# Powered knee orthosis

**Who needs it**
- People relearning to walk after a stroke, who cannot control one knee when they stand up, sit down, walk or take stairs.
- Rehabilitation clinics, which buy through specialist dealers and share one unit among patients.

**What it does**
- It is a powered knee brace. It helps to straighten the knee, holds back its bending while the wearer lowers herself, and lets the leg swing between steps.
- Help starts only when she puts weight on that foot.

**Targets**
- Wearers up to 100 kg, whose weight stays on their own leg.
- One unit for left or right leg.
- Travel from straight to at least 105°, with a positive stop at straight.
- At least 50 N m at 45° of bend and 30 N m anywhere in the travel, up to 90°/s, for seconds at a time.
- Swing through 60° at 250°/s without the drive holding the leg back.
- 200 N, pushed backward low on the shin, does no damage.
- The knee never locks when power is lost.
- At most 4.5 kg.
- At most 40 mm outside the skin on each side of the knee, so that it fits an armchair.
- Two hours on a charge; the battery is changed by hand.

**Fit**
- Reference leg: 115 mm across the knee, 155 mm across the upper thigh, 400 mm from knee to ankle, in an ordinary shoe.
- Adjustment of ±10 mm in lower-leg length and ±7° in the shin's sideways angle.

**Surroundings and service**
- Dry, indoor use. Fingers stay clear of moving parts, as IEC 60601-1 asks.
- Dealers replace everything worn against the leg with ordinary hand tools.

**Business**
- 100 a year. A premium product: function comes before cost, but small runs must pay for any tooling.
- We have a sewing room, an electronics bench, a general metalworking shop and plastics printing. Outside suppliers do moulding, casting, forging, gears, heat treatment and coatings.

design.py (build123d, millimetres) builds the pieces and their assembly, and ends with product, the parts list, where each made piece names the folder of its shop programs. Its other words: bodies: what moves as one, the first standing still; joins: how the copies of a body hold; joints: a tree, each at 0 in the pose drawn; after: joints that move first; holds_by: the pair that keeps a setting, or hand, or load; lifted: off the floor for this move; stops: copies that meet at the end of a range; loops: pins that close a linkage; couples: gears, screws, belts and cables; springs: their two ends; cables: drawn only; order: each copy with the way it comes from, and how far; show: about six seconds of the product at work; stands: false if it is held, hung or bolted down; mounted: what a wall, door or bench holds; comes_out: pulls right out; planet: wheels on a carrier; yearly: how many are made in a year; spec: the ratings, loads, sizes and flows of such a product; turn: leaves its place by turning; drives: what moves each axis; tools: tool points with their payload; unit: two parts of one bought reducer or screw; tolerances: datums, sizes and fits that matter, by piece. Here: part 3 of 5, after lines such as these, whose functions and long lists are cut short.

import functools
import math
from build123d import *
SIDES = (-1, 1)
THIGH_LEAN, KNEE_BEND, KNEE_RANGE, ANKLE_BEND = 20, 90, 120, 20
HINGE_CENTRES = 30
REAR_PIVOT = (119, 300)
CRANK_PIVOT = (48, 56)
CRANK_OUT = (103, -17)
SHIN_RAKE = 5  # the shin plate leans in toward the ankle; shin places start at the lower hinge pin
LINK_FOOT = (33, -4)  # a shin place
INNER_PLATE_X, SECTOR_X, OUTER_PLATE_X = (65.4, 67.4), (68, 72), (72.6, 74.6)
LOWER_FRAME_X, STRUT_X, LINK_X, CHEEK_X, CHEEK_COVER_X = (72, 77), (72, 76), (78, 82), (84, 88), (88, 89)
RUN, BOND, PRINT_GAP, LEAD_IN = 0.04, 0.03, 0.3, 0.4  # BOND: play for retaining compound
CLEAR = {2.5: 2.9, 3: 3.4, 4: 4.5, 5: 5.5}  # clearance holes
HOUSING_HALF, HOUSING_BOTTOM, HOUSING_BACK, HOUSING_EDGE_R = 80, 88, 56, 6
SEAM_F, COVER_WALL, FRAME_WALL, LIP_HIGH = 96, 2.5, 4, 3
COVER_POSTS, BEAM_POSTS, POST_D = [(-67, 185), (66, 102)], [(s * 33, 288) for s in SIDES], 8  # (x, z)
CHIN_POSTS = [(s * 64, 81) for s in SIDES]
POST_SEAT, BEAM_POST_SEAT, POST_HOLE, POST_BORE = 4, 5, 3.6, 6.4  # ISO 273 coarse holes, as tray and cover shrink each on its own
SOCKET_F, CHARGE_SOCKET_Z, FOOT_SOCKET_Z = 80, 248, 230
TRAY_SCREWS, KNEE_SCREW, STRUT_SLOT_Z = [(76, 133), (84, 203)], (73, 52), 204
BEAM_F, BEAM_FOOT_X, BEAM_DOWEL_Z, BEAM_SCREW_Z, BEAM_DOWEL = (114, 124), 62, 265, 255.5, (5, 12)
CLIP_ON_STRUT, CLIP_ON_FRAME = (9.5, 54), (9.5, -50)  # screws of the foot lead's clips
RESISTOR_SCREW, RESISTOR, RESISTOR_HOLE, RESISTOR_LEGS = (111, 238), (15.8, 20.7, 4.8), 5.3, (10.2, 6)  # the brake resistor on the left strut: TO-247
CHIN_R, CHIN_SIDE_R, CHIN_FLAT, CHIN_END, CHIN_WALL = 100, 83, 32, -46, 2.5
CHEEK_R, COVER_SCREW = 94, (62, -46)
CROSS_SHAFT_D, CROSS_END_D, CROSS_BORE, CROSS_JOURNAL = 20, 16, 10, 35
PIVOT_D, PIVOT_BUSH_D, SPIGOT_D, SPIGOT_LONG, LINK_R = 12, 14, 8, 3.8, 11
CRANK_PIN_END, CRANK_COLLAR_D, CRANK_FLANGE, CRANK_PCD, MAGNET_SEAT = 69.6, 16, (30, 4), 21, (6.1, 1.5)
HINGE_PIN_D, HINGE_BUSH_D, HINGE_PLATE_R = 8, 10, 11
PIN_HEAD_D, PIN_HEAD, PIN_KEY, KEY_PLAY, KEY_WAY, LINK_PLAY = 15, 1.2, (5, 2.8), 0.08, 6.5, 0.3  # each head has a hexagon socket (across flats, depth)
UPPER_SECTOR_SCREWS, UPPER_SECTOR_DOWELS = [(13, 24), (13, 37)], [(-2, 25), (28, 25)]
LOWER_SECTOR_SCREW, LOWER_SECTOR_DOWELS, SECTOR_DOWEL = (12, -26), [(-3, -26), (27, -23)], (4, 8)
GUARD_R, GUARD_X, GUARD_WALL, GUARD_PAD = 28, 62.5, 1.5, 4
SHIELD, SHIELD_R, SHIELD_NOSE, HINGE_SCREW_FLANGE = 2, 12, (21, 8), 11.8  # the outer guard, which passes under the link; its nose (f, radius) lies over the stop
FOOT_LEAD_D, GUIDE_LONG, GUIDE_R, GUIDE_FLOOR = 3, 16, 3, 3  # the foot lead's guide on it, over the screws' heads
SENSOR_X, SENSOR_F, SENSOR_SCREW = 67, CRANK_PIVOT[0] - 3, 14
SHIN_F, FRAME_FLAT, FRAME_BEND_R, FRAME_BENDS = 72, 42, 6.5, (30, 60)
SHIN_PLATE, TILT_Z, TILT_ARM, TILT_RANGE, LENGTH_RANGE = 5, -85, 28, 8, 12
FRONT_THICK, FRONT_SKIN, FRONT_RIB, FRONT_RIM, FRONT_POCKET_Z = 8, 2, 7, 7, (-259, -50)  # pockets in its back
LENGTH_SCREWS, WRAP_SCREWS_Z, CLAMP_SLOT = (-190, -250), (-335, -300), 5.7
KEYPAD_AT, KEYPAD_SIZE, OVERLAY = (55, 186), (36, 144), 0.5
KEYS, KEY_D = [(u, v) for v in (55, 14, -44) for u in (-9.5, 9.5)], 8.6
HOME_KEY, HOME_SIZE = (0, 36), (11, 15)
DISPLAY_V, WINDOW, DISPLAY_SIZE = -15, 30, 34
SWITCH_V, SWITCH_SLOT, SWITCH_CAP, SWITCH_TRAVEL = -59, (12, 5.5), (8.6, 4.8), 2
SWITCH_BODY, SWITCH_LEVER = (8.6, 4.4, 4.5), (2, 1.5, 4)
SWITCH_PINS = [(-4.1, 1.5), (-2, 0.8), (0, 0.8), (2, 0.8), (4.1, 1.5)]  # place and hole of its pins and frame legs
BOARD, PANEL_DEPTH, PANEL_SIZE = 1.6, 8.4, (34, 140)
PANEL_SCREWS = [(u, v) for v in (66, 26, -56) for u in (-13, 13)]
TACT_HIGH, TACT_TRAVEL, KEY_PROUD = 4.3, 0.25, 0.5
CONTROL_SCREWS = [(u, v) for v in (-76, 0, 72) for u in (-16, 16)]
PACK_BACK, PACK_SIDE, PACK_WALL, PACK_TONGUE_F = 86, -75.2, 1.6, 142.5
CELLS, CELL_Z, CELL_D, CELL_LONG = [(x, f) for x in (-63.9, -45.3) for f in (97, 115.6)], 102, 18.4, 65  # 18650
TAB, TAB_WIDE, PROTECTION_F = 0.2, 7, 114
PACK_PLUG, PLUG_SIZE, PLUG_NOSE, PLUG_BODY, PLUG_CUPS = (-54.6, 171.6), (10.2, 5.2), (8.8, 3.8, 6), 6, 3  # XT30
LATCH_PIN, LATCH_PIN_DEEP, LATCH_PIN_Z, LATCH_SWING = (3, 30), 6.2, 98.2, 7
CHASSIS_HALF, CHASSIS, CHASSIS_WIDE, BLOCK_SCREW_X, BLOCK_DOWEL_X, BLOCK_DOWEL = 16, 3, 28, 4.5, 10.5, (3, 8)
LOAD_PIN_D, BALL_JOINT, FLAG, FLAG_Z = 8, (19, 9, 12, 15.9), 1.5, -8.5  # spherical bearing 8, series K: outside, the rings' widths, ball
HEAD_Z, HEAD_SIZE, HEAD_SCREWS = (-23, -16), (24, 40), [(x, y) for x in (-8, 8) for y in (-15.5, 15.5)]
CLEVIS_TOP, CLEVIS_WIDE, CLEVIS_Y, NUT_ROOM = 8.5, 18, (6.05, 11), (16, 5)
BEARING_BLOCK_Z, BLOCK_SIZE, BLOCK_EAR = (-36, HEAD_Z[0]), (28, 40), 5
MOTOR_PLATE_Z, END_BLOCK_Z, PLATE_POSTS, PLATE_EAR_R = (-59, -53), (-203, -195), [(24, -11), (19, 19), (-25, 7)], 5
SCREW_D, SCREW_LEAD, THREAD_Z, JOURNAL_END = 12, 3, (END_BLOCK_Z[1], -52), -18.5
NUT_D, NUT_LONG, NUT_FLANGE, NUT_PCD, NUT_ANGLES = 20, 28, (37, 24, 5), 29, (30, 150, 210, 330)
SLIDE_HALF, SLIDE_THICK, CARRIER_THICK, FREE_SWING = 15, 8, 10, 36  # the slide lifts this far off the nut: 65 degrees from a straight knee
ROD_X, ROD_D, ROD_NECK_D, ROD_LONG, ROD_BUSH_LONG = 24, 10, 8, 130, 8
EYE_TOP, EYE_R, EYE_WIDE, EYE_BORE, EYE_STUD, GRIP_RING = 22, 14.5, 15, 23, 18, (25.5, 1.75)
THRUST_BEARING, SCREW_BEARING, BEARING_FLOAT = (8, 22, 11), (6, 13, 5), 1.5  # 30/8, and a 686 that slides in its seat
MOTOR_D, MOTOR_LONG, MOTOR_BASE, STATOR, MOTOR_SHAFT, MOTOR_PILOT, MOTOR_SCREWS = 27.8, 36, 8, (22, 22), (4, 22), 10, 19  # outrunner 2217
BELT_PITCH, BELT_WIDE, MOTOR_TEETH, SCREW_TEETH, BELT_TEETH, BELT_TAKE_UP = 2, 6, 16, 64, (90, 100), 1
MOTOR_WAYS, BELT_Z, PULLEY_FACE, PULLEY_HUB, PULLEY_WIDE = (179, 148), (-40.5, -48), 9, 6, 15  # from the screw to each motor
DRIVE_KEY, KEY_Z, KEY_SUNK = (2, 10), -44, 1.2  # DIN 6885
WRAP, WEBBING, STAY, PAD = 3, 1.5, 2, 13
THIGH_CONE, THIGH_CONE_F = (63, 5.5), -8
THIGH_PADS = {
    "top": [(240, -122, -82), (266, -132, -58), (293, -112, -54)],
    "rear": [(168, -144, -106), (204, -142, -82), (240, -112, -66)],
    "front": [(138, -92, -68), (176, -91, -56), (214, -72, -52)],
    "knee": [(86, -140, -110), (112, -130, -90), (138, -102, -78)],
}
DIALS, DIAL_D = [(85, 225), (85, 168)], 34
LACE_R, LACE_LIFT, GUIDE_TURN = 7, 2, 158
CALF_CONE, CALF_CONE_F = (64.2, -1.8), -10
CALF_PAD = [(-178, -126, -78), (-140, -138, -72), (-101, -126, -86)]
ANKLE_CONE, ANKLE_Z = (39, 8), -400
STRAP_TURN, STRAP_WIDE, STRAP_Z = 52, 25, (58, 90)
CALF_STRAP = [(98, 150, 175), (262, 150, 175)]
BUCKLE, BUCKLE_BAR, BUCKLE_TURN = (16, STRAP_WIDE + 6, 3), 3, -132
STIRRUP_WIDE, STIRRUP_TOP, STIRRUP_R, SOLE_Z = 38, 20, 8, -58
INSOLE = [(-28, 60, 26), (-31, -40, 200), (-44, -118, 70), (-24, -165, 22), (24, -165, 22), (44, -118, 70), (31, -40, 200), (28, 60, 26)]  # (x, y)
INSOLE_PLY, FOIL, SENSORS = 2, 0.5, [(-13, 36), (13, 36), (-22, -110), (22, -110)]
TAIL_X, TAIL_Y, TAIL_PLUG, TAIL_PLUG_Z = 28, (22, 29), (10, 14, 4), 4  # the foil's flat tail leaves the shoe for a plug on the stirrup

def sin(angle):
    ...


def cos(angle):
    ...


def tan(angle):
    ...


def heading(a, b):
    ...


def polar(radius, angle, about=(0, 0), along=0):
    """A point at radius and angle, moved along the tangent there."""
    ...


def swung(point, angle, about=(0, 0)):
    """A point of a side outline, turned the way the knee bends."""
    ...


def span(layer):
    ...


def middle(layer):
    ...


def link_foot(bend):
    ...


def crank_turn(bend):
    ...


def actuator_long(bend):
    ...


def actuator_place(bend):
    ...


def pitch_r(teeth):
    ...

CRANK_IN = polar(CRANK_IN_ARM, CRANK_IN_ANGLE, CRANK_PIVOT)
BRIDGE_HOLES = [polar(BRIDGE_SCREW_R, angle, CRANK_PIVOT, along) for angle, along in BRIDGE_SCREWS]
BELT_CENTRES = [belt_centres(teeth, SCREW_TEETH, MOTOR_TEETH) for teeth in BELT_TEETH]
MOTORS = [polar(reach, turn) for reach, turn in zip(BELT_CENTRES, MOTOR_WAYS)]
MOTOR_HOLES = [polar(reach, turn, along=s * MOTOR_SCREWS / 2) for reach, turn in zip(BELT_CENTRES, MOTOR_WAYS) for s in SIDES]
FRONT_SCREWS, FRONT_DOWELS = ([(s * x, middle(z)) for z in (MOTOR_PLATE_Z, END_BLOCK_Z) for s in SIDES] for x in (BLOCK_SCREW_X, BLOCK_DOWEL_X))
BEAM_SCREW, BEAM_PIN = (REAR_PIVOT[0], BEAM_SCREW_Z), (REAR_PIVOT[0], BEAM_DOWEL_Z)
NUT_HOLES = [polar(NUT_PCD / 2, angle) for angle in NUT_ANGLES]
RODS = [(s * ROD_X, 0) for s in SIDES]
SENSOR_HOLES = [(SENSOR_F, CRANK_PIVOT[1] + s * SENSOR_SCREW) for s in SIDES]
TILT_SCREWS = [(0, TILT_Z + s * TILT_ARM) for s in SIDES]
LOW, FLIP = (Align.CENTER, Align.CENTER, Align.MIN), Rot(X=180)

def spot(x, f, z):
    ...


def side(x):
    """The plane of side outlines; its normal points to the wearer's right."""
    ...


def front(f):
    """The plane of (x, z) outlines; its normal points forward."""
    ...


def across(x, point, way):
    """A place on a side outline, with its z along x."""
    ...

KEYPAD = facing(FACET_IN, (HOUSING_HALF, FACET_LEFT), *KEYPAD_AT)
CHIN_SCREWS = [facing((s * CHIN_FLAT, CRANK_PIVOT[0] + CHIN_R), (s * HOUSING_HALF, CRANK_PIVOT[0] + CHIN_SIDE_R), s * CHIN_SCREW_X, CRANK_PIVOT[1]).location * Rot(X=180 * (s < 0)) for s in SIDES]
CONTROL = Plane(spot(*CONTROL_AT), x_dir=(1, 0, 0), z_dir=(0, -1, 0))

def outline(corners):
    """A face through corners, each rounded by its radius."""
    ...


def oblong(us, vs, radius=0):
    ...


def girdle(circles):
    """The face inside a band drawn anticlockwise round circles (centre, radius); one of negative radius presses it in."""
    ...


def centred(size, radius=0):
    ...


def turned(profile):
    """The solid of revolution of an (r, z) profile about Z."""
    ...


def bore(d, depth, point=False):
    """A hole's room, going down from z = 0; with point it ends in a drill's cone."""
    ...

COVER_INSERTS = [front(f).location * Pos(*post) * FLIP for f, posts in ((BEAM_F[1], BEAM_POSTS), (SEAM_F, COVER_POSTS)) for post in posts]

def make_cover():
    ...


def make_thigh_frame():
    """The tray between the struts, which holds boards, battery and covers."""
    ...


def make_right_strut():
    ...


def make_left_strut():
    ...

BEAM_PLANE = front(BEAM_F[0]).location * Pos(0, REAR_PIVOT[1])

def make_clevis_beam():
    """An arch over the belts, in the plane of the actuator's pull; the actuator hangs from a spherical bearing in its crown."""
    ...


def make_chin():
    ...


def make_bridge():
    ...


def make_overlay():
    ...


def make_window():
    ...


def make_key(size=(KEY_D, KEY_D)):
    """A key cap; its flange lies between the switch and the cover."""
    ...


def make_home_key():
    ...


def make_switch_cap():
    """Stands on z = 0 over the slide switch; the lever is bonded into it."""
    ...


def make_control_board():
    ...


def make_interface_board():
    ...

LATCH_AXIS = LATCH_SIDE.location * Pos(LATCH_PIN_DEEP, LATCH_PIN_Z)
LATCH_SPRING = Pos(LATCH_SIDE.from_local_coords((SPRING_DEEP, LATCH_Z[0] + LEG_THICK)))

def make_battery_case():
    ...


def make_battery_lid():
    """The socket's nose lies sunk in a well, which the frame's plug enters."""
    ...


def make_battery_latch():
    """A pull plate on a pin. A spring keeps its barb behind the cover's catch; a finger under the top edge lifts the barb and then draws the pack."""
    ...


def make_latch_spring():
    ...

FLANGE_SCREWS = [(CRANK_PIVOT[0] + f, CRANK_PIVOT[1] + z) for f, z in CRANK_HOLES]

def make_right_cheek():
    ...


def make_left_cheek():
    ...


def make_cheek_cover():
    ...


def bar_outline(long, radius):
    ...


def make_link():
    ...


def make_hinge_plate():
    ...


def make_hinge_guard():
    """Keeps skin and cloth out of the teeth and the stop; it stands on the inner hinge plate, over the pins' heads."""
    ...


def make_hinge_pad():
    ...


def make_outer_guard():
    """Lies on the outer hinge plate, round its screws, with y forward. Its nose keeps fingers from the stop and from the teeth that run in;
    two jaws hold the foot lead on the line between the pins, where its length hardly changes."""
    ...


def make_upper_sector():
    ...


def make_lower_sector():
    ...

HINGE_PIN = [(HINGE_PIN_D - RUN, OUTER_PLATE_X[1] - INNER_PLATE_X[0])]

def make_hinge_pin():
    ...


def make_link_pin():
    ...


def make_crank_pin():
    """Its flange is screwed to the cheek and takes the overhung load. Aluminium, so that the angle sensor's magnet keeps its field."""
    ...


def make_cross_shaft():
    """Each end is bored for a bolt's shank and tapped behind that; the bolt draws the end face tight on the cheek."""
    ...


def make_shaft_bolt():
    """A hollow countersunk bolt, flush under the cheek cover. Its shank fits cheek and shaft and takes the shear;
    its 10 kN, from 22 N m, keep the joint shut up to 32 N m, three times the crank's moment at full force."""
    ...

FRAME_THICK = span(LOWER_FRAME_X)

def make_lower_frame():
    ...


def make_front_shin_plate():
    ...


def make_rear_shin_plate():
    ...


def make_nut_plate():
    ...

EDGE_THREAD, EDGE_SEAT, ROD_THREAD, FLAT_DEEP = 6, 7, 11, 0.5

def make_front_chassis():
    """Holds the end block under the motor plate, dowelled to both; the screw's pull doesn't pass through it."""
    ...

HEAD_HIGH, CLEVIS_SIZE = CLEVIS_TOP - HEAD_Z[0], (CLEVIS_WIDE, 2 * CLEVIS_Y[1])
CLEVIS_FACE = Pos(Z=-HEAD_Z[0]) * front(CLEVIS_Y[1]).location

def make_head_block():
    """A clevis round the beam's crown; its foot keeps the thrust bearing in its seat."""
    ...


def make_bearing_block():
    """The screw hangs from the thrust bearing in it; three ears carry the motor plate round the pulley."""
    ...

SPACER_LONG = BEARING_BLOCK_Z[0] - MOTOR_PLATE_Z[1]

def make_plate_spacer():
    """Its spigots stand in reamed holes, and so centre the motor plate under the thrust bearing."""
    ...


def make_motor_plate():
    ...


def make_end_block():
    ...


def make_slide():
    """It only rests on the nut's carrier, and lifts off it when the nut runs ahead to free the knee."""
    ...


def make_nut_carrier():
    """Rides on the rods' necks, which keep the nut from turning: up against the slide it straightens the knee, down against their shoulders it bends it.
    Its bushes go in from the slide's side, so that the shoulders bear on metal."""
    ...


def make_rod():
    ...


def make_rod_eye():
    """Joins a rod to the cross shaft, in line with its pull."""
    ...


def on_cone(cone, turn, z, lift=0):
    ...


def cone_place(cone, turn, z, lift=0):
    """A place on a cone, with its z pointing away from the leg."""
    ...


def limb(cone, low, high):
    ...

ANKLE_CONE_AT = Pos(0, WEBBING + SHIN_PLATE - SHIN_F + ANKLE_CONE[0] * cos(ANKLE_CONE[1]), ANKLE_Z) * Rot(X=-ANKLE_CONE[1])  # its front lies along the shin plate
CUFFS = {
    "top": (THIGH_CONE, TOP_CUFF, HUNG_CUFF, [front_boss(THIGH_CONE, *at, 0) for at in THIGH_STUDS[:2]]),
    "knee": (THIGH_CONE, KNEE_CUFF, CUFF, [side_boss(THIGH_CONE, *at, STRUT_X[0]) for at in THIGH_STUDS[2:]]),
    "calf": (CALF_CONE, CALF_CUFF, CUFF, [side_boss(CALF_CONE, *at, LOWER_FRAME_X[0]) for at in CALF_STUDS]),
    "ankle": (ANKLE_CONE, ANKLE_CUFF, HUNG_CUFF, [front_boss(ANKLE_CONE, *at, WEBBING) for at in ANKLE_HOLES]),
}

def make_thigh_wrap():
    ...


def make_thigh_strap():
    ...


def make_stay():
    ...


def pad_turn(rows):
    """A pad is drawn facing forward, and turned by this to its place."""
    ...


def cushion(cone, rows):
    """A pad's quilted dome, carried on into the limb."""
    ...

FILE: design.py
def make_pad(cone, rows):
    with BuildPart() as pad:
        add(cushion(cone, rows))
        add(Rot(Z=90) * limb(cone, rows[0][0] - 30, rows[-1][0] + 30), mode=Mode.SUBTRACT)
    return pad.part


def make_top_pad():
    return make_pad(THIGH_CONE, THIGH_PADS["top"])


def make_rear_pad():
    return make_pad(THIGH_CONE, THIGH_PADS["rear"])


def make_front_pad():
    return make_pad(THIGH_CONE, THIGH_PADS["front"])


def make_knee_pad():
    return make_pad(THIGH_CONE, THIGH_PADS["knee"])


def make_calf_pad():
    return make_pad(CALF_CONE, CALF_PAD)


STIRRUP_HALF = ANKLE_CONE[0] + SOLE_Z * tan(ANKLE_CONE[1])  # inside, where its legs meet the sole


def make_stirrup():
    """The ankle suspension: webbing from one stay, under the heel, to the other."""
    slope = ANKLE_CONE[1]
    lean = WEBBING * tan(45 - slope / 2)
    inner = [(on_cone(ANKLE_CONE, 90, STIRRUP_TOP).X, STIRRUP_TOP), (STIRRUP_HALF, SOLE_Z, STIRRUP_R)]
    tip = on_cone(ANKLE_CONE, 90, STIRRUP_TOP, WEBBING)
    half = [(STIRRUP_HALF + lean, SOLE_Z - WEBBING, STIRRUP_R + WEBBING), (tip.X, tip.Z), *inner]
    with BuildPart() as stirrup:
        extrude(Plane.XZ * outline(half + [(-x, *rest) for x, *rest in half[::-1]]), amount=STIRRUP_WIDE / 2, both=True)
    return stirrup.part


def insole_outline():
    waist = STIRRUP_HALF - STIRRUP_R
    with BuildSketch() as sole:
        add(outline(INSOLE))
        for s in SIDES:  # notches for the stirrup
            add(oblong((s * waist, s * 60), (-STIRRUP_WIDE / 2 - 1, STIRRUP_WIDE / 2 + 1), 2), mode=Mode.SUBTRACT)
    return sole.face()


def make_insole():
    with BuildPart() as ply:
        extrude(insole_outline(), amount=INSOLE_PLY)
    return ply.part


# ---------------------------------------------------------------- bought parts

SOCKET = {2.5: 1.5, 3: 2, 4: 2.5, 5: 3}
BUTTON_HEAD = {2.5: (4.7, 1.4), 3: (5.7, 1.65), 4: (7.6, 2.2), 5: (9.5, 2.75)}
SUNK_HEAD = {3: 6.72, 4: 8.96, 5: 11.2}


def ring(inside, outside, long):
    with BuildPart() as part:
        Cylinder(outside / 2, long, align=LOW)
        Hole(inside / 2)
    return part.part


def socket_screw(profile, top, flats):
    with BuildPart() as screw:
        add(turned(profile))
        with BuildSketch(Plane.XY.offset(top)):
            RegularPolygon(flats / 2, 6, major_radius=False)
        extrude(amount=-0.5 * flats, mode=Mode.SUBTRACT)
    return screw.part


def make_button_screw(d, long):
    head, high = BUTTON_HEAD[d]
    return socket_screw([(0, -long), (0.38 * d, -long), (d / 2, 0.12 * d - long), (d / 2, 0), (head / 2, 0), (head / 2, 0.15 * high), (0.42 * head, 0.6 * high), (0.22 * head, high), (0, high)], high, SOCKET[d])


def make_sunk_screw(d, long):
    return socket_screw([(0, -long), (0.4 * d, -long), (d / 2, 0.1 * d - long), (d / 2, (d - SUNK_HEAD[d]) / 2), (SUNK_HEAD[d] / 2, 0), (0, 0)], 0, SOCKET[d])


def make_hinge_screw():
    """ISO 7380-2."""
    r, high = HINGE_SCREW_FLANGE / 2, BUTTON_HEAD[5][1]
    return socket_screw([(0, -6), (1.9, -6), (2.5, -5.4), (2.5, 0), (r, 0), (r, 0.9), (4.6, 1), (3.7, 2), (2.1, high), (0, high)], high, SOCKET[5])


def make_set_screw():
    return socket_screw([(0, -3), (1.15, -3), (1.5, -2.64), (1.5, 0), (0, 0)], 0, 1.5)


def make_tapping_screw():
    with BuildPart() as screw:
        add(turned([(0, -6.5), (0.2, -6.5), (1.1, -4.74), (1.1, 0), (2.1, 0), (2.1, 1.06), (1.4, 1.83), (0, 1.83)]))
        with Locations((0, 0, 1.83)):
            for turn in (0, 90):
                Box(2, 0.5, 1.6, rotation=(0, 0, turn), mode=Mode.SUBTRACT)
    return screw.part


def make_insert(d, long):
    with BuildPart() as insert:
        add(bore(d + 1, long))
        Hole(d / 2)
    return insert.part


def make_thin_nut():
    with BuildPart() as nut:
        with BuildSketch():
            RegularPolygon(13 / 2, 6, major_radius=False)
            Circle(8 / 2, mode=Mode.SUBTRACT)
        extrude(amount=4)
    return nut.part


def make_grip_ring():
    outside, thick = GRIP_RING
    with BuildPart() as clip:
        add(ring(CROSS_SHAFT_D - 3 * RUN, outside, thick))
        with Locations((outside / 2, 0, 0)):
            Box(outside / 2, 3, thick, align=LOW, mode=Mode.SUBTRACT)
    return clip.part


def make_magnet():
    with BuildPart() as magnet:
        Cylinder(3, 2, align=LOW)
        chamfer(magnet.edges().filter_by(GeomType.CIRCLE), 0.15)
    return magnet.part


def make_dowel(d, long):
    with BuildPart() as pin:
        Cylinder(d / 2, long, align=LOW)
        chamfer(pin.edges().filter_by(GeomType.CIRCLE), d / 10)
    return pin.part


def make_stud():
    with BuildPart() as stud:
        add(bore(5, EYE_STUD))
    return stud.part


def key_outline():
    return Pos(-(DRIVE_KEY[1] - DRIVE_KEY[0]) / 2) * bar_outline(DRIVE_KEY[1] - DRIVE_KEY[0], DRIVE_KEY[0] / 2)


def make_drive_key():
    with BuildPart() as key:
        extrude(key_outline(), amount=DRIVE_KEY[0])
    return key.part


def make_joint_ball():
    with BuildPart() as ball:
        Sphere(BALL_JOINT[3] / 2)
        Cylinder(BALL_JOINT[0], BALL_JOINT[2], mode=Mode.INTERSECT)
        Hole(LOAD_PIN_D / 2)
    return ball.part

def make_joint_race():
    with BuildPart() as race:
        Cylinder(BALL_JOINT[0] / 2, BALL_JOINT[1])
        Sphere(BALL_JOINT[3] / 2 + RUN / 2, mode=Mode.SUBTRACT)
    return race.part


def make_flanged_bush(inside, outside, long, flange):
    with BuildPart() as bush:
        add(turned([(inside / 2, 1), (flange / 2, 1), (flange / 2, 0), (outside / 2, 0), (outside / 2, 1.3 - long), (outside / 2 - 0.3, 1 - long), (inside / 2, 1 - long)]))
    return bush.part


def make_inner_ring(size):
    return ring(size[0], size[0] + 0.31 * (size[1] - size[0]), size[2])


def make_outer_ring(size):
    return ring(size[0] + 0.31 * (size[1] - size[0]) + 0.2, size[1], size[2])


KEY_SEAT = Plane((THRUST_BEARING[0] / 2 - KEY_SUNK, 0, KEY_Z), x_dir=(0, 0, 1), z_dir=(1, 0, 0)).location


def make_ball_screw():
    low, high = THREAD_Z
    d, journal, shaft = SCREW_D / 2, THRUST_BEARING[0] / 2, SCREW_BEARING[0] / 2
    with BuildPart() as screw:
        add(turned([(0, low - 6), (shaft - 0.4, low - 6), (shaft, low - 5.6), (shaft, low), (shaft + 1, low), (d, low + 2), (d, high), (journal, high), (journal, JOURNAL_END - 0.4), (journal - 0.4, JOURNAL_END), (0, JOURNAL_END)]))
        add(KEY_SEAT * make_drive_key(), mode=Mode.SUBTRACT)
    return screw.part


def make_ball_nut():
    wide, flats, thick = NUT_FLANGE
    with BuildPart() as nut:
        with BuildSketch():
            Circle(wide / 2)
            Rectangle(wide, flats, mode=Mode.INTERSECT)
            with Locations(NUT_HOLES):
                Circle(CLEAR[4] / 2, mode=Mode.SUBTRACT)
        extrude(amount=-thick)
        Cylinder((NUT_D - RUN / 2) / 2, NUT_LONG - thick, align=LOW)
        chamfer(nut.edges().sort_by(Axis.Z)[-1], 0.8)
        Hole(SCREW_D / 2 + 0.05)
    return nut.part


def make_motor():
    """Base of an outrunner, with its Hall encoder, and the stator on it."""
    r, stator, end = MOTOR_D / 2, STATOR[0] / 2, -MOTOR_BASE - STATOR[1]
    with BuildPart() as motor:
        add(turned([(0, 1), (MOTOR_PILOT / 2, 1), (MOTOR_PILOT / 2, 0), (r - 1, 0), (r, -1), (r, -MOTOR_BASE), (stator, -MOTOR_BASE), (stator, end), (0, end)]))
        add([Pos(0, s * MOTOR_SCREWS / 2) * bore(2.5, 4.5) for s in SIDES], mode=Mode.SUBTRACT)
        add(Pos(Z=1) * bore(MOTOR_SHAFT[0] + RUN, 41), mode=Mode.SUBTRACT)
    return motor.part


def make_motor_shaft():
    """The shaft and its bell of magnets."""
    (d, long), r, inside, rim, floor = MOTOR_SHAFT, MOTOR_D / 2, STATOR[0] / 2 + 0.3, -MOTOR_BASE - 0.6, 3 - MOTOR_LONG
    with BuildPart() as shaft:
        add(turned([(0, long), (d / 2, long), (d / 2, floor), (inside, floor), (inside, rim), (r, rim), (r, floor), (r - 3, -MOTOR_LONG), (0, -MOTOR_LONG)]))
        with Locations((d / 2 - FLAT_DEEP + 1, 0, 8)):
            Box(2, d, long, align=LOW, mode=Mode.SUBTRACT)
    return shaft.part


BELT_LAND, BELT_BACK, BELT_TOOTH = 0.254, 0.376, 0.7  # GT2
SET_SCREW_Z, MOTOR_HUB_D = PULLEY_FACE / 2 + PULLEY_HUB / 2, 10


def toothed(teeth):
    tip = pitch_r(teeth) - BELT_LAND
    with BuildSketch() as wheel:
        Circle(tip)
        with PolarLocations(tip, teeth):
            Rectangle(2 * BELT_TOOTH + 0.1, 1.2, mode=Mode.SUBTRACT)
    return wheel.sketch


def make_motor_pulley():
    """Teeth about z = 0, hub above, the set screw along x. Its flanges guide the belt."""
    with BuildPart() as pulley:
        extrude(toothed(MOTOR_TEETH), amount=PULLEY_FACE / 2 - 1, both=True)
        with Locations((0, 0, PULLEY_FACE / 2 - 1), (0, 0, -PULLEY_FACE / 2)):
            Cylinder(pitch_r(MOTOR_TEETH) + 1.1, 1, align=LOW)
        with Locations((0, 0, PULLEY_FACE / 2)):
            Cylinder(MOTOR_HUB_D / 2, PULLEY_HUB, align=LOW)
        Hole(MOTOR_SHAFT[0] / 2)
        add(Pos(MOTOR_HUB_D / 2, 0, SET_SCREW_Z) * Rot(Y=90) * bore(3, MOTOR_HUB_D / 2), mode=Mode.SUBTRACT)
    return pulley.part


def make_screw_pulley():
    """Dished, and without flanges, so that both endless belts slide on from its end; the hub reaches up to the thrust bearing."""
    rim, hub, web = pitch_r(SCREW_TEETH) - 3, 6, 3
    with BuildPart() as pulley:
        extrude(toothed(SCREW_TEETH), amount=PULLEY_WIDE)
        add([Pos(Z=z) * bore(2 * rim, (PULLEY_WIDE - web) / 2) for z in (PULLEY_WIDE, (PULLEY_WIDE - web) / 2)], mode=Mode.SUBTRACT)
        Cylinder(hub + 1, PULLEY_WIDE, align=LOW)
        Cylinder(hub, BEARING_BLOCK_Z[1] - THRUST_BEARING[2] - THREAD_Z[1], align=LOW)
        Hole(THRUST_BEARING[0] / 2)
        Box(THRUST_BEARING[0] / 2 + 1, DRIVE_KEY[0], 40, align=(Align.MIN, Align.CENTER, Align.CENTER), mode=Mode.SUBTRACT)
    return pulley.part


def make_belt(n):
    """Round the screw's pulley at the origin and that motor's pulley along x."""
    r1, r2, reach, phase = pitch_r(SCREW_TEETH), pitch_r(MOTOR_TEETH), BELT_CENTRES[n], MOTOR_WAYS[0] - MOTOR_WAYS[n]
    motor, leave = (reach, 0), math.degrees(math.acos((r1 - r2) / reach))
    teeth = [Location(polar(r1 - BELT_LAND, turn), turn) for turn in (phase + k * 360 / SCREW_TEETH for k in range(SCREW_TEETH)) if leave < turn < 360 - leave]
    teeth += [Location(polar(r2 - BELT_LAND, turn, motor), turn) for turn in (k * 360 / MOTOR_TEETH for k in range(-7, 8)) if abs(turn) < leave]
    teeth += [Location(polar(r1 - BELT_LAND, s * leave, along=-s * k * BELT_PITCH), s * leave) for s in SIDES for k in range(3, int(reach * sin(leave) / BELT_PITCH) - 1)]
    with BuildPart() as belt:
        with BuildSketch():
            add(girdle([((0, 0), r1 + BELT_BACK), (motor, r2 + BELT_BACK)]))
            add(girdle([((0, 0), r1 - BELT_LAND), (motor, r2 - BELT_LAND)]), mode=Mode.SUBTRACT)
            with Locations(teeth):
                Rectangle(BELT_TOOTH + 0.2, 1)
        extrude(amount=BELT_WIDE / 2, both=True)
    return belt.part


def make_load_pin():
    """Its flag is screwed to the clevis, which keeps the pin in and its gauges in line with the pull."""
    r, long = (LOAD_PIN_D - RUN) / 2, CLEVIS_SIZE[1] + 0.5
    with BuildPart() as pin:
        add(turned([(0, 4), (5, 4), (5, 0), (r, 0), (r, 0.5 - long), (r - 0.5, -long), (0, -long)]))
        extrude(girdle([((0, 0), 5), ((0, FLAG_Z), 3.5)]), amount=FLAG)
        add(Pos(0, FLAG_Z, FLAG) * bore(3.2, FLAG), mode=Mode.SUBTRACT)
    return pin.part


def make_cell():
    r = CELL_D / 2
    with BuildPart() as cell:
        add(turned([(0, 0), (r - 0.4, 0), (r, 0.5), (r, 63.3), (r - 0.4, 63.8), (3.3, 63.8), (3.3, CELL_LONG), (0, CELL_LONG)]))
    return cell.part


def make_module(size, parts):
    """A bought circuit: its board, and its parts as one block on top."""
    with BuildPart() as module:
        Box(*size, align=LOW)
        with Locations((0, 0, size[2])):
            Box(*parts, align=LOW)
    return module.part


def make_angle_sensor():
    with BuildPart() as sensor:
        Box(16, 2 * SENSOR_SCREW + 6, BOARD, align=LOW)
        with Locations((CRANK_PIVOT[0] - SENSOR_F, 0, -0.5)):
            Box(5, 4.4, 1, mode=Mode.ADD)
        with Locations([(0, s * SENSOR_SCREW) for s in SIDES]):
            Hole(2.7 / 2)
    return sensor.part


def make_brake_resistor():
    """Lies on z = 0 about its hole; the legs point along -y."""
    (wide, long, thick), (pitch, leg) = RESISTOR, RESISTOR_LEGS
    with BuildPart() as resistor:
        extrude(oblong((-wide / 2, wide / 2), (RESISTOR_HOLE - long, RESISTOR_HOLE), 0.5), amount=thick)
        with Locations([(s * pitch / 2, RESISTOR_HOLE - long, thick / 2) for s in SIDES]):
            Box(1.5, 2 * leg, 0.8)
        Hole(3.6 / 2)
    return resistor.part


def make_battery_plug():
    """XT30 male, in the frame: the pins stand inside its shroud."""
    with BuildPart() as plug:
        extrude(Pos(Z=-PLUG_BODY) * centred(PLUG_SIZE), amount=PLUG_BODY + PLUG_NOSE[2])
        extrude(centred((PLUG_NOSE[0] + 0.1, PLUG_NOSE[1] + 0.1)), amount=PLUG_NOSE[2], mode=Mode.SUBTRACT)
        add([Pos(s * 2.5, 0, PLUG_NOSE[2] - 1) * bore(2, PLUG_NOSE[2] - 1 + PLUG_BODY + PLUG_CUPS) for s in SIDES])
    return plug.part


def make_battery_socket():
    """XT30 female, in the pack: no live metal stands out."""
    with BuildPart() as socket:
        extrude(Pos(Z=0.2) * centred(PLUG_NOSE), amount=PLUG_NOSE[2])
        extrude(Pos(Z=PLUG_NOSE[2] + 0.2) * centred(PLUG_SIZE), amount=PLUG_BODY - 0.2)
        add([Pos(s * 2.5, 0, PLUG_NOSE[2] + PLUG_BODY + PLUG_CUPS) * bore(2, PLUG_CUPS) for s in SIDES])
        add([Pos(s * 2.5, 0, PLUG_NOSE[2]) * bore(2, PLUG_NOSE[2]) for s in SIDES], mode=Mode.SUBTRACT)
    return socket.part


def make_tail_plug():
    with BuildPart() as plug:
        extrude(centred(TAIL_PLUG, 2), amount=TAIL_PLUG[2])
        fillet(plug.edges().group_by(Axis.Z)[-1], 1)
    return plug.part


def make_panel_socket(mouth):
    with BuildPart() as socket:
        add(turned([(0, -13), (3.25, -13), (3.25, -8), (4, -8), (4, 0), (5, 0), (5, 2), (0, 2)]))
        add(Pos(Z=2) * bore(mouth, 9), mode=Mode.SUBTRACT)
    return socket.part


def make_foot_plug():
    with BuildPart() as plug:
        add(turned([(0, -6), (2.75, -6), (2.75, 2), (5, 2), (5, 13), (0, 13)]))
        add(Pos(0, 0, 8) * Rot(X=90) * Solid.make_cylinder(3.5, 18))
    return plug.part


def make_tact_switch():
    with BuildPart() as switch:
        Box(6, 6, 3.5, align=LOW)
        add(Pos(Z=3.5) * bore(3.7, 1.3), mode=Mode.SUBTRACT)
    return switch.part


def make_tact_button():
    with BuildPart() as button:
        add(Pos(Z=TACT_HIGH) * bore(3.5, 1.6))
    return button.part


def make_cell_tab(long):
    """Nickel strip, from the middle of one cell's pole along x."""
    with BuildPart() as tab:
        extrude(oblong((-TAB_WIDE / 2, long + TAB_WIDE / 2), (-TAB_WIDE / 2, TAB_WIDE / 2), 1), amount=TAB)
    return tab.part


def make_switch_body():
    long, wide, high = SWITCH_BODY
    with BuildPart() as body:
        Box(long - 0.4, wide - 0.4, high, align=LOW)
        with Locations((0, 0, 0.8)):
            Box(long, wide, high - 0.8, align=LOW)  # the steel frame
        with Locations((0, 0, high)):
            Box(SWITCH_LEVER[0] + SWITCH_TRAVEL + 0.2, SWITCH_LEVER[1] + 0.2, 2, mode=Mode.SUBTRACT)
        with Locations([(u, 0, -1.2) for u, _ in SWITCH_PINS[1:-1]]):
            Box(0.6, 0.4, 4)
        with Locations([(u, 0, -1) for u, _ in SWITCH_PINS[::4]]):
            Box(0.3, 1.1, 4)
    return body.part


def make_switch_lever():
    """At its off end."""
    with BuildPart() as lever:
        with Locations((-SWITCH_TRAVEL / 2, 0, SWITCH_BODY[2] - 0.95)):
            Box(*SWITCH_LEVER[:2], SWITCH_LEVER[2] + 0.95, align=LOW)
    return lever.part


CLIP_REACH, CLIP_END, CLIP_WIDE, CLIP_BAND, CLIP_HIGH = 9.5, 14.5, 10, 1.2, 2.6


def make_cable_clip():
    """The cable runs along y, and the legs along x."""
    loop, bend, half = (FOOT_LEAD_D + CLIP_BAND) / 2, 1 + CLIP_BAND / 2, CLIP_BAND / 2
    upper = CLIP_HIGH - half
    fall = math.degrees(math.asin((loop + half - upper - bend) / (loop + bend)))
    knee = (loop + bend) * cos(fall)
    with BuildPart() as clip:
        with BuildLine(Plane.XZ) as path:
            Line((CLIP_END, half), (0, half))
            CenterArc((0, loop + half), loop, -90, -270 - fall)
            CenterArc((knee, upper + bend), bend, 180 - fall, 90 + fall)
            Line((knee, upper), (CLIP_END, upper))
        with BuildSketch(Plane((CLIP_END, 0, half), x_dir=(0, 1, 0), z_dir=(-1, 0, 0))):
            Rectangle(CLIP_WIDE, CLIP_BAND)
        sweep(path=path.line)
        with Locations((CLIP_REACH, 0)):
            Hole(4.4 / 2)
        fillet(clip.edges().filter_by(Axis.Z).group_by(Axis.X)[-1], 4)
    return clip.part


def on_thigh(part, z):
    """A fitting whose sewing flange is bent to the wrap at that height."""
    with BuildPart() as fitting:
        add(part)
        add(cone_place(THIGH_CONE, 0, z).inverse() * Rot(Z=90) * limb(THIGH_CONE, z - 40, z + 40), mode=Mode.SUBTRACT)
    return fitting.part


def make_dial():
    r = DIAL_D / 2
    with BuildPart() as dial:
        add(turned([(0, -5), (r + 4, -5), (r + 4, 1.5), (r - 3, 1.5), (r - 3, 6), (r, 6), (r, 13, 2), (9, 13), (9, 12.4), (0, 12.4)]))
        with Locations((0, 0, 6)):
            with PolarLocations(r + 1, 12):
                Cylinder(2.2, 8, align=LOW, mode=Mode.SUBTRACT)
    return on_thigh(dial.part, middle([z for _, z in DIALS]))


def make_lace_guide():
    """The lace comes in along x and turns back."""
    with BuildPart() as guide:
        extrude(Pos(Z=-2) * oblong((-4, LACE_R + 3), (-LACE_R - 4, LACE_R + 4), 5), amount=6.5)
        fillet(guide.edges().group_by(Axis.Z)[-1], 1)
        with BuildSketch(Plane.XY.offset(LACE_LIFT - 1)):
            with Locations((-5, 0)):
                SlotCenterToCenter(10, 2 * LACE_R + 2.4)
                SlotCenterToCenter(10, 2 * LACE_R - 2.4, mode=Mode.SUBTRACT)
        extrude(amount=2, mode=Mode.SUBTRACT)
    return on_thigh(guide.part, middle([z for _, z in DIALS]))


def make_buckle():
    """A ladder buckle; its strap runs along x, and is drawn flat under it."""
    long, wide, thick = BUCKLE
    with BuildPart() as buckle:
        with BuildSketch():
            RectangleRounded(long, wide, BUCKLE_BAR)
            with GridLocations((long - BUCKLE_BAR) / 2, 0, 2, 1):
                RectangleRounded((long - 3 * BUCKLE_BAR) / 2, STRAP_WIDE + 1, 1, mode=Mode.SUBTRACT)
        extrude(amount=thick)
        fillet(buckle.faces().sort_by(Axis.Z)[-1].outer_wire().edges(), 1)
    return buckle.part


def make_sensor_foil():
    """Four force-sensitive resistors on one flexible circuit."""
    with BuildPart() as foil:
        with BuildSketch():
            with Locations(SENSORS):
                Circle(11)
            add(oblong((-6, 6), (SENSORS[2][1], SENSORS[0][1])))
            add([oblong((x, -x), (y - 4, y + 4)) for x, y in SENSORS[::2]])
            add(oblong((0, TAIL_X), TAIL_Y))
        extrude(amount=FOIL)
    return foil.part


# ---------------------------------------------------------------- places

CRANK_TURN, STROKE = crank_turn(KNEE_BEND), actuator_long(KNEE_BEND)
LINK_HEAD = swung(CRANK_OUT, CRANK_TURN, CRANK_PIVOT)
TO_SHANK = Rot(X=KNEE_BEND / 2) * Pos(Z=-HINGE_CENTRES) * Rot(X=KNEE_BEND / 2)
TOE = (Rot(X=-THIGH_LEAN) * TO_SHANK * Rot(X=SHIN_RAKE) * ANKLE_CONE_AT * Rot(X=-ANKLE_BEND) * Pos(0, INSOLE[3][1], SOLE_Z)).position

THIGH = Pos(Z=-TOE.Z) * Rot(X=-THIGH_LEAN)
HINGE = THIGH * Rot(X=KNEE_BEND / 2)
SHANK = THIGH * TO_SHANK
SHIN = SHANK * Rot(X=SHIN_RAKE)
CRANK = THIGH * Pos(spot(0, *CRANK_PIVOT)) * Rot(X=CRANK_TURN) * Pos(-spot(0, *CRANK_PIVOT))
ACTUATOR = THIGH * actuator_place(KNEE_BEND)
THIGH_LIMB, CALF_LIMB, ANKLE_LIMB = THIGH * Pos(Y=-THIGH_CONE_F), SHIN * Pos(Y=-CALF_CONE_F), SHIN * ANKLE_CONE_AT
FOOT = ANKLE_LIMB * Rot(X=-ANKLE_BEND)
PANEL, PACK = THIGH * KEYPAD.location, THIGH * front(PACK_BACK).location * Pos(*PACK_PLUG)
HEAD = ACTUATOR * Pos(Z=HEAD_Z[0])
LOAD_PIN, EYE = HEAD * CLEVIS_FACE, ACTUATOR * Pos(Z=-STROKE)
SLIDE = EYE * Pos(Z=EYE_TOP + ROD_LONG)
NUT = SLIDE * Pos(Z=-CARRIER_THICK)
EYES = [EYE * Plane((x - EYE_WIDE / 2, 0, 0), x_dir=(0, 1, 0), z_dir=(1, 0, 0)).location for x, _ in RODS]
SCREW, FRONT_CHASSIS = ACTUATOR * Rot(Z=MOTOR_WAYS[0]), ACTUATOR * front(CHASSIS_HALF).location
THRUST_SEAT, END_SEAT = ACTUATOR * Pos(Z=BEARING_BLOCK_Z[1] - THRUST_BEARING[2]), ACTUATOR * Pos(Z=END_BLOCK_Z[1] - SCREW_BEARING[2])
MOTOR_FACES = [ACTUATOR * Pos(*at, MOTOR_PLATE_Z[0]) * Rot(Z=turn) for at, turn in zip(MOTORS, MOTOR_WAYS)]
MOTOR_PULLEYS = [face * Pos(Z=z - MOTOR_PLATE_Z[0]) * Rot(X=180 * (z == max(BELT_Z))) for face, z in zip(MOTOR_FACES, BELT_Z)]
SET_SCREWS = [place * Pos(MOTOR_SHAFT[0] / 2 - FLAT_DEEP + 3, 0, SET_SCREW_Z) * Rot(Y=90) for place in MOTOR_PULLEYS]
HINGE_PINS = [(s, (0, z)) for s in SIDES for z in (0, -HINGE_CENTRES)]
SENSOR = THIGH * across(SENSOR_X, (SENSOR_F, CRANK_PIVOT[1]), -1)
SOCKETS = [THIGH * across(HOUSING_HALF, (SOCKET_F, z), 1) for z in (CHARGE_SOCKET_Z, FOOT_SOCKET_Z)]
PROTECTION = THIGH * Pos(spot(middle((CELLS[0][0], CELLS[2][0])), PROTECTION_F, CELL_Z + CELL_LONG + 2))
CELL_LINKS = [THIGH * Pos(spot(*CELLS[k], z)) * Rot(Z=turn) for k, z, turn in ((0, CELL_Z - TAB, -90), (2, CELL_Z - TAB, -90), (1, CELL_Z + CELL_LONG, 0))]
CELL_TABS = [THIGH * Pos(spot(*CELLS[k], CELL_Z + CELL_LONG)) * Rot(Z=90) for k in (0, 2)]
CLIPS = [THIGH * across(STRUT_X[1], CLIP_ON_STRUT, 1), SHIN * across(LOWER_FRAME_X[1], CLIP_ON_FRAME, 1)]
SWITCH = PANEL * Pos(0, SWITCH_V, -PANEL_DEPTH)
WASHER, M5_WASHER = 0.8, (5.3, 10, 1)
LINK_SCREWS = [SHIN * across(s * SECTOR_X[0], LINK_FOOT, -s) for s in SIDES]  # on a washer, so that the tip leaves the key 2.5 of the socket in the pin's head
CUFF_SCREWS = {name: [limb_place * place * FLIP for place, _, _ in CUFFS[name][-1]] for name, limb_place in (("top", THIGH_LIMB), ("knee", THIGH_LIMB), ("ankle", ANKLE_LIMB), ("calf", CALF_LIMB))}
GUARDS = [HINGE * across(s * GUARD_X, (0, 0), s) * Rot(Z=s * 90) for s in SIDES]
OUTER_GUARDS = [HINGE * across(s * OUTER_PLATE_X[1], (0, -HINGE_CENTRES * (s > 0)), s) * Rot(Z=-90) for s in SIDES]
BRAKE = THIGH * across(STRUT_X[0], RESISTOR_SCREW, -1)
BUCKLES = [ANKLE_LIMB * cone_place(ANKLE_CONE, BUCKLE_TURN, z + STRAP_WIDE / 2, WEBBING - 0.3) for z in (*STRAP_Z, CALF_STRAP[0][1])]
TAIL_END = FOOT * cone_place(ANKLE_CONE, 90, TAIL_PLUG_Z, WEBBING)


def in_layer(s, layer):
    """The place of a side plate."""
    return side(layer[1] if s > 0 else -layer[0]).location


if __name__ == "__main__":
    screw = functools.cache(make_button_screw)
    flat_screw = functools.cache(make_sunk_screw)
    bush, shim = functools.cache(make_flanged_bush), functools.cache(ring)
    inner, outer = functools.cache(make_inner_ring), functools.cache(make_outer_ring)
    cheek_cover, link, hinge_plate, upper_sector, lower_sector = make_cheek_cover(), make_link(), make_hinge_plate(), make_upper_sector(), make_lower_sector()
    hinge_pin, link_pin, crank_pin, rod, rod_eye, hinge_guard, hinge_pad = make_hinge_pin(), make_link_pin(), make_crank_pin(), make_rod(), make_rod_eye(), make_hinge_guard(), make_hinge_pad()
    motor, motor_shaft, motor_pulley, stud, grip_ring = make_motor(), make_motor_shaft(), make_motor_pulley(), make_stud(), make_grip_ring()
    plate_spacer, shaft_bolt, hinge_screw, outer_guard = make_plate_spacer(), make_shaft_bolt(), make_hinge_screw(), make_outer_guard()
    key, tact_switch, cell, stay, insole, dial, guide = make_key(), make_tact_switch(), make_cell(), make_stay(), make_insole(), make_dial(), make_lace_guide()
    tact_button, cable_clip, cell_tab, dowel, insert = make_tact_button(), make_cable_clip(), functools.cache(make_cell_tab), functools.cache(make_dowel), functools.cache(make_insert)
    small_insert, tapping_screw, set_screw, thin_nut, buckle = insert(3, 5), make_tapping_screw(), make_set_screw(), make_thin_nut(), make_buckle()

    assembly = Compound(children=[
        THIGH * make_thigh_frame(),  # Thigh frame-1
        THIGH * in_layer(-1, STRUT_X) * make_right_strut(),  # Right strut-1
        THIGH * in_layer(1, STRUT_X) * make_left_strut(),  # Left strut-1
        *[THIGH * across(s * STRUT_X[0], KNEE_SCREW, s) * insert(4, 6) for s in SIDES],  # Strut insert
        *[THIGH * across(s * STRUT_X[1], KNEE_SCREW, s) * flat_screw(4, 10) for s in SIDES],  # Strut screw
        *[THIGH * across(s * HOUSING_HALF, hole, s) * flat_screw(4, 8) for s in SIDES for hole in TRAY_SCREWS],  # Tray screw
        THIGH * BEAM_PLANE * make_clevis_beam(),  # Clevis beam-1
        *[THIGH * across(s * STRUT_X[1], BEAM_SCREW, s) * flat_screw(4, 12) for s in SIDES],  # Beam screw
        *[THIGH * across(s * STRUT_X[1], BEAM_PIN, -s) * dowel(*BEAM_DOWEL) for s in SIDES],  # Beam dowel
        THIGH * make_cover(),  # Cover-1
        THIGH * make_chin(),  # Chin-1
        *[THIGH * place * small_insert for place in COVER_INSERTS + [place * Pos(Z=-CHIN_WALL) for place in CHIN_SCREWS] + [front(SEAM_F).location * Pos(*post) * FLIP for post in CHIN_POSTS]],  # Housing insert
        *[THIGH * place * screw(3, 8) for place in CHIN_SCREWS],  # Chin screw
        *[THIGH * front(SEAM_F - POST_SEAT).location * Pos(*post) * FLIP * screw(3, 8) for post in COVER_POSTS + CHIN_POSTS],  # Housing screw
        *[THIGH * front(BEAM_F[0] - BEAM_POST_SEAT).location * Pos(*post) * FLIP * screw(3, 20) for post in BEAM_POSTS],  # Nose screw
        THIGH * CONTROL.location * make_control_board(),  # Control board-1
        *[THIGH * CONTROL.location * Pos(*hole, BOARD) * tapping_screw for hole in CONTROL_SCREWS],  # Control board screw
        BRAKE * make_brake_resistor(),  # Brake resistor-1
        BRAKE * Pos(Z=RESISTOR[2]) * screw(3, 8),  # Resistor screw-1
        SOCKETS[0] * make_panel_socket(5.6),  # Charging socket-1
        SOCKETS[1] * make_panel_socket(5.5),  # Foot sensor socket-1
        *[place * Pos(Z=-FRAME_WALL - 4) * thin_nut for place in SOCKETS],  # Socket nut
        SOCKETS[1] * Rot(Z=180) * make_foot_plug(),  # Foot sensor plug-1
        SENSOR * make_angle_sensor(),  # Angle sensor-1
        *[THIGH * across(SENSOR_X, at, 1) * shim(2.7, 5, STRUT_X[0] - SENSOR_X) for at in SENSOR_HOLES],  # Sensor spacer
        *[THIGH * across(SENSOR_X - BOARD, at, -1) * screw(2.5, 10) for at in SENSOR_HOLES],  # Sensor screw
        PANEL * Pos(Z=-OVERLAY) * make_overlay(),  # Overlay-1
        PANEL * Pos(0, DISPLAY_V, -COVER_WALL) * make_window(),  # Window-1
        PANEL * Pos(0, DISPLAY_V, -COVER_WALL) * FLIP * make_module((DISPLAY_SIZE, DISPLAY_SIZE, 1.6), (12, 2, 0.4)),  # Display-1
        *[PANEL * Pos(*at, TACT_HIGH - PANEL_DEPTH) * key for at in KEYS],  # Key
        PANEL * Pos(*HOME_KEY, TACT_HIGH - PANEL_DEPTH) * make_home_key(),  # Home key-1
        PANEL * Pos(Z=-PANEL_DEPTH - BOARD) * make_interface_board(),  # Interface board-1
        *[PANEL * Pos(*at, -PANEL_DEPTH) * tact_switch for at in KEYS + [HOME_KEY]],  # Key switch
        *[PANEL * Pos(*at, -PANEL_DEPTH) * tact_button for at in KEYS + [HOME_KEY]],  # Key switch button
        SWITCH * make_switch_body(),  # Power switch-1
        SWITCH * Pos(SWITCH_TRAVEL) * make_switch_lever(),  # Power switch lever-1
        SWITCH * Pos(SWITCH_TRAVEL / 2, 0, SWITCH_BODY[2] + PRINT_GAP) * make_switch_cap(),  # Switch cap-1
        *[PANEL * Pos(*hole, -PANEL_DEPTH - BOARD) * FLIP * tapping_screw for hole in PANEL_SCREWS],  # Interface board screw
        THIGH * make_battery_case(),  # Battery case-1
        THIGH * front(PACK_BACK).location * make_battery_lid(),  # Battery lid-1
        THIGH * make_battery_latch(),  # Battery latch-1
        THIGH * LATCH_AXIS * Pos(Z=-LATCH_PIN[1] / 2) * dowel(*LATCH_PIN),  # Latch pin-1
        THIGH * LATCH_SPRING * make_latch_spring(),  # Latch spring-1
        *[THIGH * Pos(spot(x, f, CELL_Z + CELL_LONG * (k in (0, 3)))) * Rot(X=180 * (k in (0, 3))) * cell for k, (x, f) in enumerate(CELLS)],  # Cell
        *[place * cell_tab(math.dist(*CELLS[:2])) for place in CELL_LINKS],  # Cell link
        *[place * cell_tab(1) for place in CELL_TABS],  # Cell tab
        PROTECTION * make_module((32, 22, 1), (26, 16, 1.5)),  # Protection board-1
        PACK * make_battery_plug(),  # Battery plug-1
        PACK * make_battery_socket(),  # Battery socket-1
        THIGH * front(REAR_PIVOT[0]).location * Pos(0, REAR_PIVOT[1]) * make_joint_race(),  # Pivot bearing outer ring-1
        LOAD_PIN * Pos(Z=-CLEVIS_Y[1]) * make_joint_ball(),  # Pivot bearing inner ring-1
        HEAD * make_head_block(),  # Head block-1
        *[HEAD * Pos(*at, span(HEAD_Z)) * screw(4, 16) for at in HEAD_SCREWS],  # Head screw
        LOAD_PIN * make_load_pin(),  # Load pin-1
        LOAD_PIN * Pos(0, FLAG_Z, FLAG) * screw(3, 6),  # Flag screw-1
        ACTUATOR * Pos(Z=BEARING_BLOCK_Z[0]) * make_bearing_block(),  # Bearing block-1
        ACTUATOR * Pos(Z=MOTOR_PLATE_Z[0]) * make_motor_plate(),  # Motor plate-1
        *[ACTUATOR * Pos(*at, MOTOR_PLATE_Z[1] + SPACER_LONG / 2) * plate_spacer for at in PLATE_POSTS],  # Plate spacer
        *[ACTUATOR * Pos(*at) * end * screw(4, 12) for end in (Pos(Z=MOTOR_PLATE_Z[0]) * FLIP, Pos(Z=BEARING_BLOCK_Z[0] + BLOCK_EAR)) for at in PLATE_POSTS],  # Plate screw
        ACTUATOR * Pos(Z=END_BLOCK_Z[0]) * make_end_block(),  # End block-1
        FRONT_CHASSIS * make_front_chassis(),  # Front chassis plate-1
        *[FRONT_CHASSIS * Pos(*hole, CHASSIS) * screw(3, 8) for hole in FRONT_SCREWS],  # Front chassis screw
        *[FRONT_CHASSIS * Pos(*hole, CHASSIS) * FLIP * dowel(*BLOCK_DOWEL) for hole in FRONT_DOWELS],  # Chassis dowel
        SCREW * make_ball_screw(),  # Ball screw-1
        NUT * make_ball_nut(),  # Ball nut-1
        NUT * make_nut_carrier(),  # Nut carrier-1
        *[NUT * Pos(*hole, -NUT_FLANGE[2]) * FLIP * screw(4, 12) for hole in NUT_HOLES],  # Nut screw
        *[SLIDE * Pos(*at, -ROD_BUSH_LONG) * shim(ROD_NECK_D, ROD_NECK_D + 2, ROD_BUSH_LONG) for at in RODS],  # Carrier bush
        SLIDE * make_slide(),  # Slide-1
        *[SLIDE * Pos(*at, -ROD_LONG) * rod for at in RODS],  # Rod
        *[SLIDE * Pos(*at, SLIDE_THICK) * screw(5, 16) for at in RODS],  # Rod screw
        *[ACTUATOR * Pos(*at, END_BLOCK_Z[0]) * shim(ROD_D, ROD_D + 2, ROD_BUSH_LONG) for at in RODS],  # Rod bush
        *[place * rod_eye for place in EYES],  # Rod eye
        *[EYE * Pos(*at, EYE_TOP + EYE_STUD / 2) * stud for at in RODS],  # Eye stud
        *[place * shim(CROSS_SHAFT_D, EYE_BORE, EYE_WIDE) for place in EYES],  # Eye bush
        THRUST_SEAT * inner(THRUST_BEARING),  # Thrust bearing inner ring-1
        THRUST_SEAT * outer(THRUST_BEARING),  # Thrust bearing outer ring-1
        ACTUATOR * Pos(Z=BEARING_BLOCK_Z[1]) * thin_nut,  # Lock nut-1
        END_SEAT * inner(SCREW_BEARING),  # Screw bearing inner ring-1
        END_SEAT * outer(SCREW_BEARING),  # Screw bearing outer ring-1
        *[place * motor for place in MOTOR_FACES],  # Motor

        *[place * motor_shaft for place in MOTOR_FACES],  # Motor shaft
        *[ACTUATOR * Pos(*hole, MOTOR_PLATE_Z[1]) * screw(2.5, 10) for hole in MOTOR_HOLES],  # Motor screw
        *[place * motor_pulley for place in MOTOR_PULLEYS],  # Motor pulley
        *[place * set_screw for place in SET_SCREWS],  # Set screw
        SCREW * KEY_SEAT * make_drive_key(),  # Drive key-1
        SCREW * Pos(Z=THREAD_Z[1]) * make_screw_pulley(),  # Screw pulley-1
        ACTUATOR * Pos(Z=BELT_Z[0]) * Rot(Z=MOTOR_WAYS[0]) * make_belt(0),  # Short belt-1
        ACTUATOR * Pos(Z=BELT_Z[1]) * Rot(Z=MOTOR_WAYS[1]) * make_belt(1),  # Belt-1
        CRANK * across(0, CRANK_IN, 1) * make_cross_shaft(),  # Cross shaft-1
        *[CRANK * across(s * (ROD_X + EYE_WIDE / 2 + 0.1), CRANK_IN, s) * grip_ring for s in SIDES],  # Grip ring
        CRANK * in_layer(-1, CHEEK_X) * make_right_cheek(),  # Right cheek-1
        CRANK * in_layer(1, CHEEK_X) * make_left_cheek(),  # Left cheek-1
        *[CRANK * across(s * CHEEK_X[1], CRANK_IN, s) * shaft_bolt for s in SIDES],  # Shaft bolt
        CRANK * make_bridge(),  # Knee bridge-1
        *[CRANK * across(s * CHEEK_X[0], hole, s) * small_insert for s in SIDES for hole in BRIDGE_HOLES],  # Bridge insert
        *[CRANK * across(s * CHEEK_X[1], hole, s) * flat_screw(3, 10) for s in SIDES for hole in BRIDGE_HOLES],  # Bridge screw
        *[CRANK * in_layer(s, CHEEK_COVER_X) * cheek_cover for s in SIDES],  # Cheek cover
        *[CRANK * across(s * CHEEK_COVER_X[1], at, s) * screw(5, 8) for s in SIDES for at in (CRANK_PIVOT, CRANK_OUT)],  # Cheek screw
        *[CRANK * across(s * CHEEK_COVER_X[1], COVER_SCREW, s) * screw(5, 5) for s in SIDES],  # Cheek cover screw
        *[CRANK * across(s * CHEEK_X[0], CRANK_PIVOT, s) * crank_pin for s in SIDES],  # Crank pin
        *[CRANK * across(s * CHEEK_X[1], at, s) * flat_screw(4, 8) for s in SIDES for at in FLANGE_SCREWS],  # Flange screw
        *[THIGH * across(s * STRUT_X[1], CRANK_PIVOT, s) * bush(PIVOT_D, PIVOT_BUSH_D, 5, 20) for s in SIDES],  # Crank bush
        CRANK * across(CRANK_PIN_END + MAGNET_SEAT[1], CRANK_PIVOT, -1) * make_magnet(),  # Sensor magnet-1
        *[THIGH * in_layer(s, LINK_X) * Pos(*LINK_HEAD) * Rot(Z=heading(LINK_HEAD, link_foot(KNEE_BEND))) * link for s in SIDES],  # Link
        *[place * bush(PIVOT_D, PIVOT_BUSH_D, 5, 20) for s in SIDES for place in (CRANK * across(s * LINK_X[1], CRANK_OUT, s), SHIN * across(s * LINK_X[0], LINK_FOOT, -s))],  # Link bush
        *[place * link_pin for s in SIDES for place in (CRANK * across(s * (LINK_X[0] - LINK_PLAY), CRANK_OUT, s), SHIN * across(s * (LINK_X[1] + LINK_PLAY), LINK_FOOT, -s))],  # Link pin
        *[CRANK * across(s * (CHEEK_X[0] - 1), CRANK_OUT, s) * shim(SPIGOT_D, 14, 1) for s in SIDES],  # Link shim
        *[place * shim(*M5_WASHER) for place in LINK_SCREWS],  # Link washer
        *[place * Pos(Z=M5_WASHER[2]) * screw(5, 14) for place in LINK_SCREWS],  # Link screw
        *[THIGH * in_layer(s, SECTOR_X) * upper_sector for s in SIDES],  # Upper sector
        *[SHANK * in_layer(s, SECTOR_X) * lower_sector for s in SIDES],  # Lower sector
        *[THIGH * across(s * STRUT_X[1], hole, s) * flat_screw(4, 8) for s in SIDES for hole in UPPER_SECTOR_SCREWS],  # Upper sector screw
        *[SHIN * across(s * LOWER_FRAME_X[1], LOWER_SECTOR_SCREW, s) * flat_screw(4, 10) for s in SIDES],  # Lower sector screw
        *[THIGH * across(s * STRUT_X[1], at, -s) * dowel(*SECTOR_DOWEL) for s in SIDES for at in UPPER_SECTOR_DOWELS],  # Upper sector dowel
        *[SHIN * across(s * SECTOR_X[0], at, s) * dowel(*SECTOR_DOWEL) for s in SIDES for at in LOWER_SECTOR_DOWELS],  # Lower sector dowel
        *[HINGE * in_layer(s, layer) * Rot(Z=-90) * hinge_plate for s in SIDES for layer in (INNER_PLATE_X, OUTER_PLATE_X)],  # Hinge plate
        *[HINGE * across(s * INNER_PLATE_X[0], at, s) * hinge_pin for s, at in HINGE_PINS],  # Hinge pin
        *[HINGE * across(s * SECTOR_X[0], at, s) * shim(HINGE_PIN_D, HINGE_BUSH_D, span(SECTOR_X)) for s, at in HINGE_PINS],  # Hinge bush
        *[HINGE * across(s * x, at, s) * shim(HINGE_PIN_D, 14, 0.5) for s, at in HINGE_PINS for x in (INNER_PLATE_X[1], OUTER_PLATE_X[0] - 0.5)],  # Hinge shim
        *[HINGE * across(s * (INNER_PLATE_X[0] + HINGE_PIN[0][1]), at, s) * hinge_screw for s, at in HINGE_PINS],  # Hinge screw
        *[place * hinge_guard for place in GUARDS],  # Hinge guard
        *[place * Pos(Z=-GUARD_PAD) * hinge_pad for place in GUARDS],  # Hinge pad
        *[place * outer_guard for place in OUTER_GUARDS],  # Outer guard
        SHIN * make_lower_frame(),  # Lower frame-1
        SHIN * front(SHIN_F).location * make_front_shin_plate(),  # Front shin plate-1
        SHIN * front(SHIN_F - FRAME_THICK - SHIN_PLATE).location * make_nut_plate(),  # Nut plate-1
        *[SHIN * front(SHIN_F + FRONT_THICK).location * Pos(*at) * flat_screw(5, 18) for at in TILT_SCREWS],  # Tilt screw
        SHIN * front(SHIN_F - SHIN_PLATE).location * make_rear_shin_plate(),  # Rear shin plate-1
        *[SHIN * front(SHIN_F + FRONT_THICK).location * Pos(0, z) * shim(*M5_WASHER) for z in LENGTH_SCREWS],  # Length washer
        *[SHIN * front(SHIN_F + FRONT_THICK + M5_WASHER[2]).location * Pos(0, z) * screw(5, 14) for z in LENGTH_SCREWS],  # Length screw
        THIGH_LIMB * make_thigh_wrap(),  # Thigh wrap-1
        THIGH_LIMB * make_thigh_strap(),  # Thigh strap-1
        THIGH_LIMB * Rot(Z=pad_turn(THIGH_PADS["top"])) * make_top_pad(),  # Top pad-1
        THIGH_LIMB * Rot(Z=pad_turn(THIGH_PADS["rear"])) * make_rear_pad(),  # Rear pad-1
        THIGH_LIMB * Rot(Z=pad_turn(THIGH_PADS["front"])) * make_front_pad(),  # Front pad-1
        THIGH_LIMB * Rot(Z=pad_turn(THIGH_PADS["knee"])) * make_knee_pad(),  # Knee pad-1
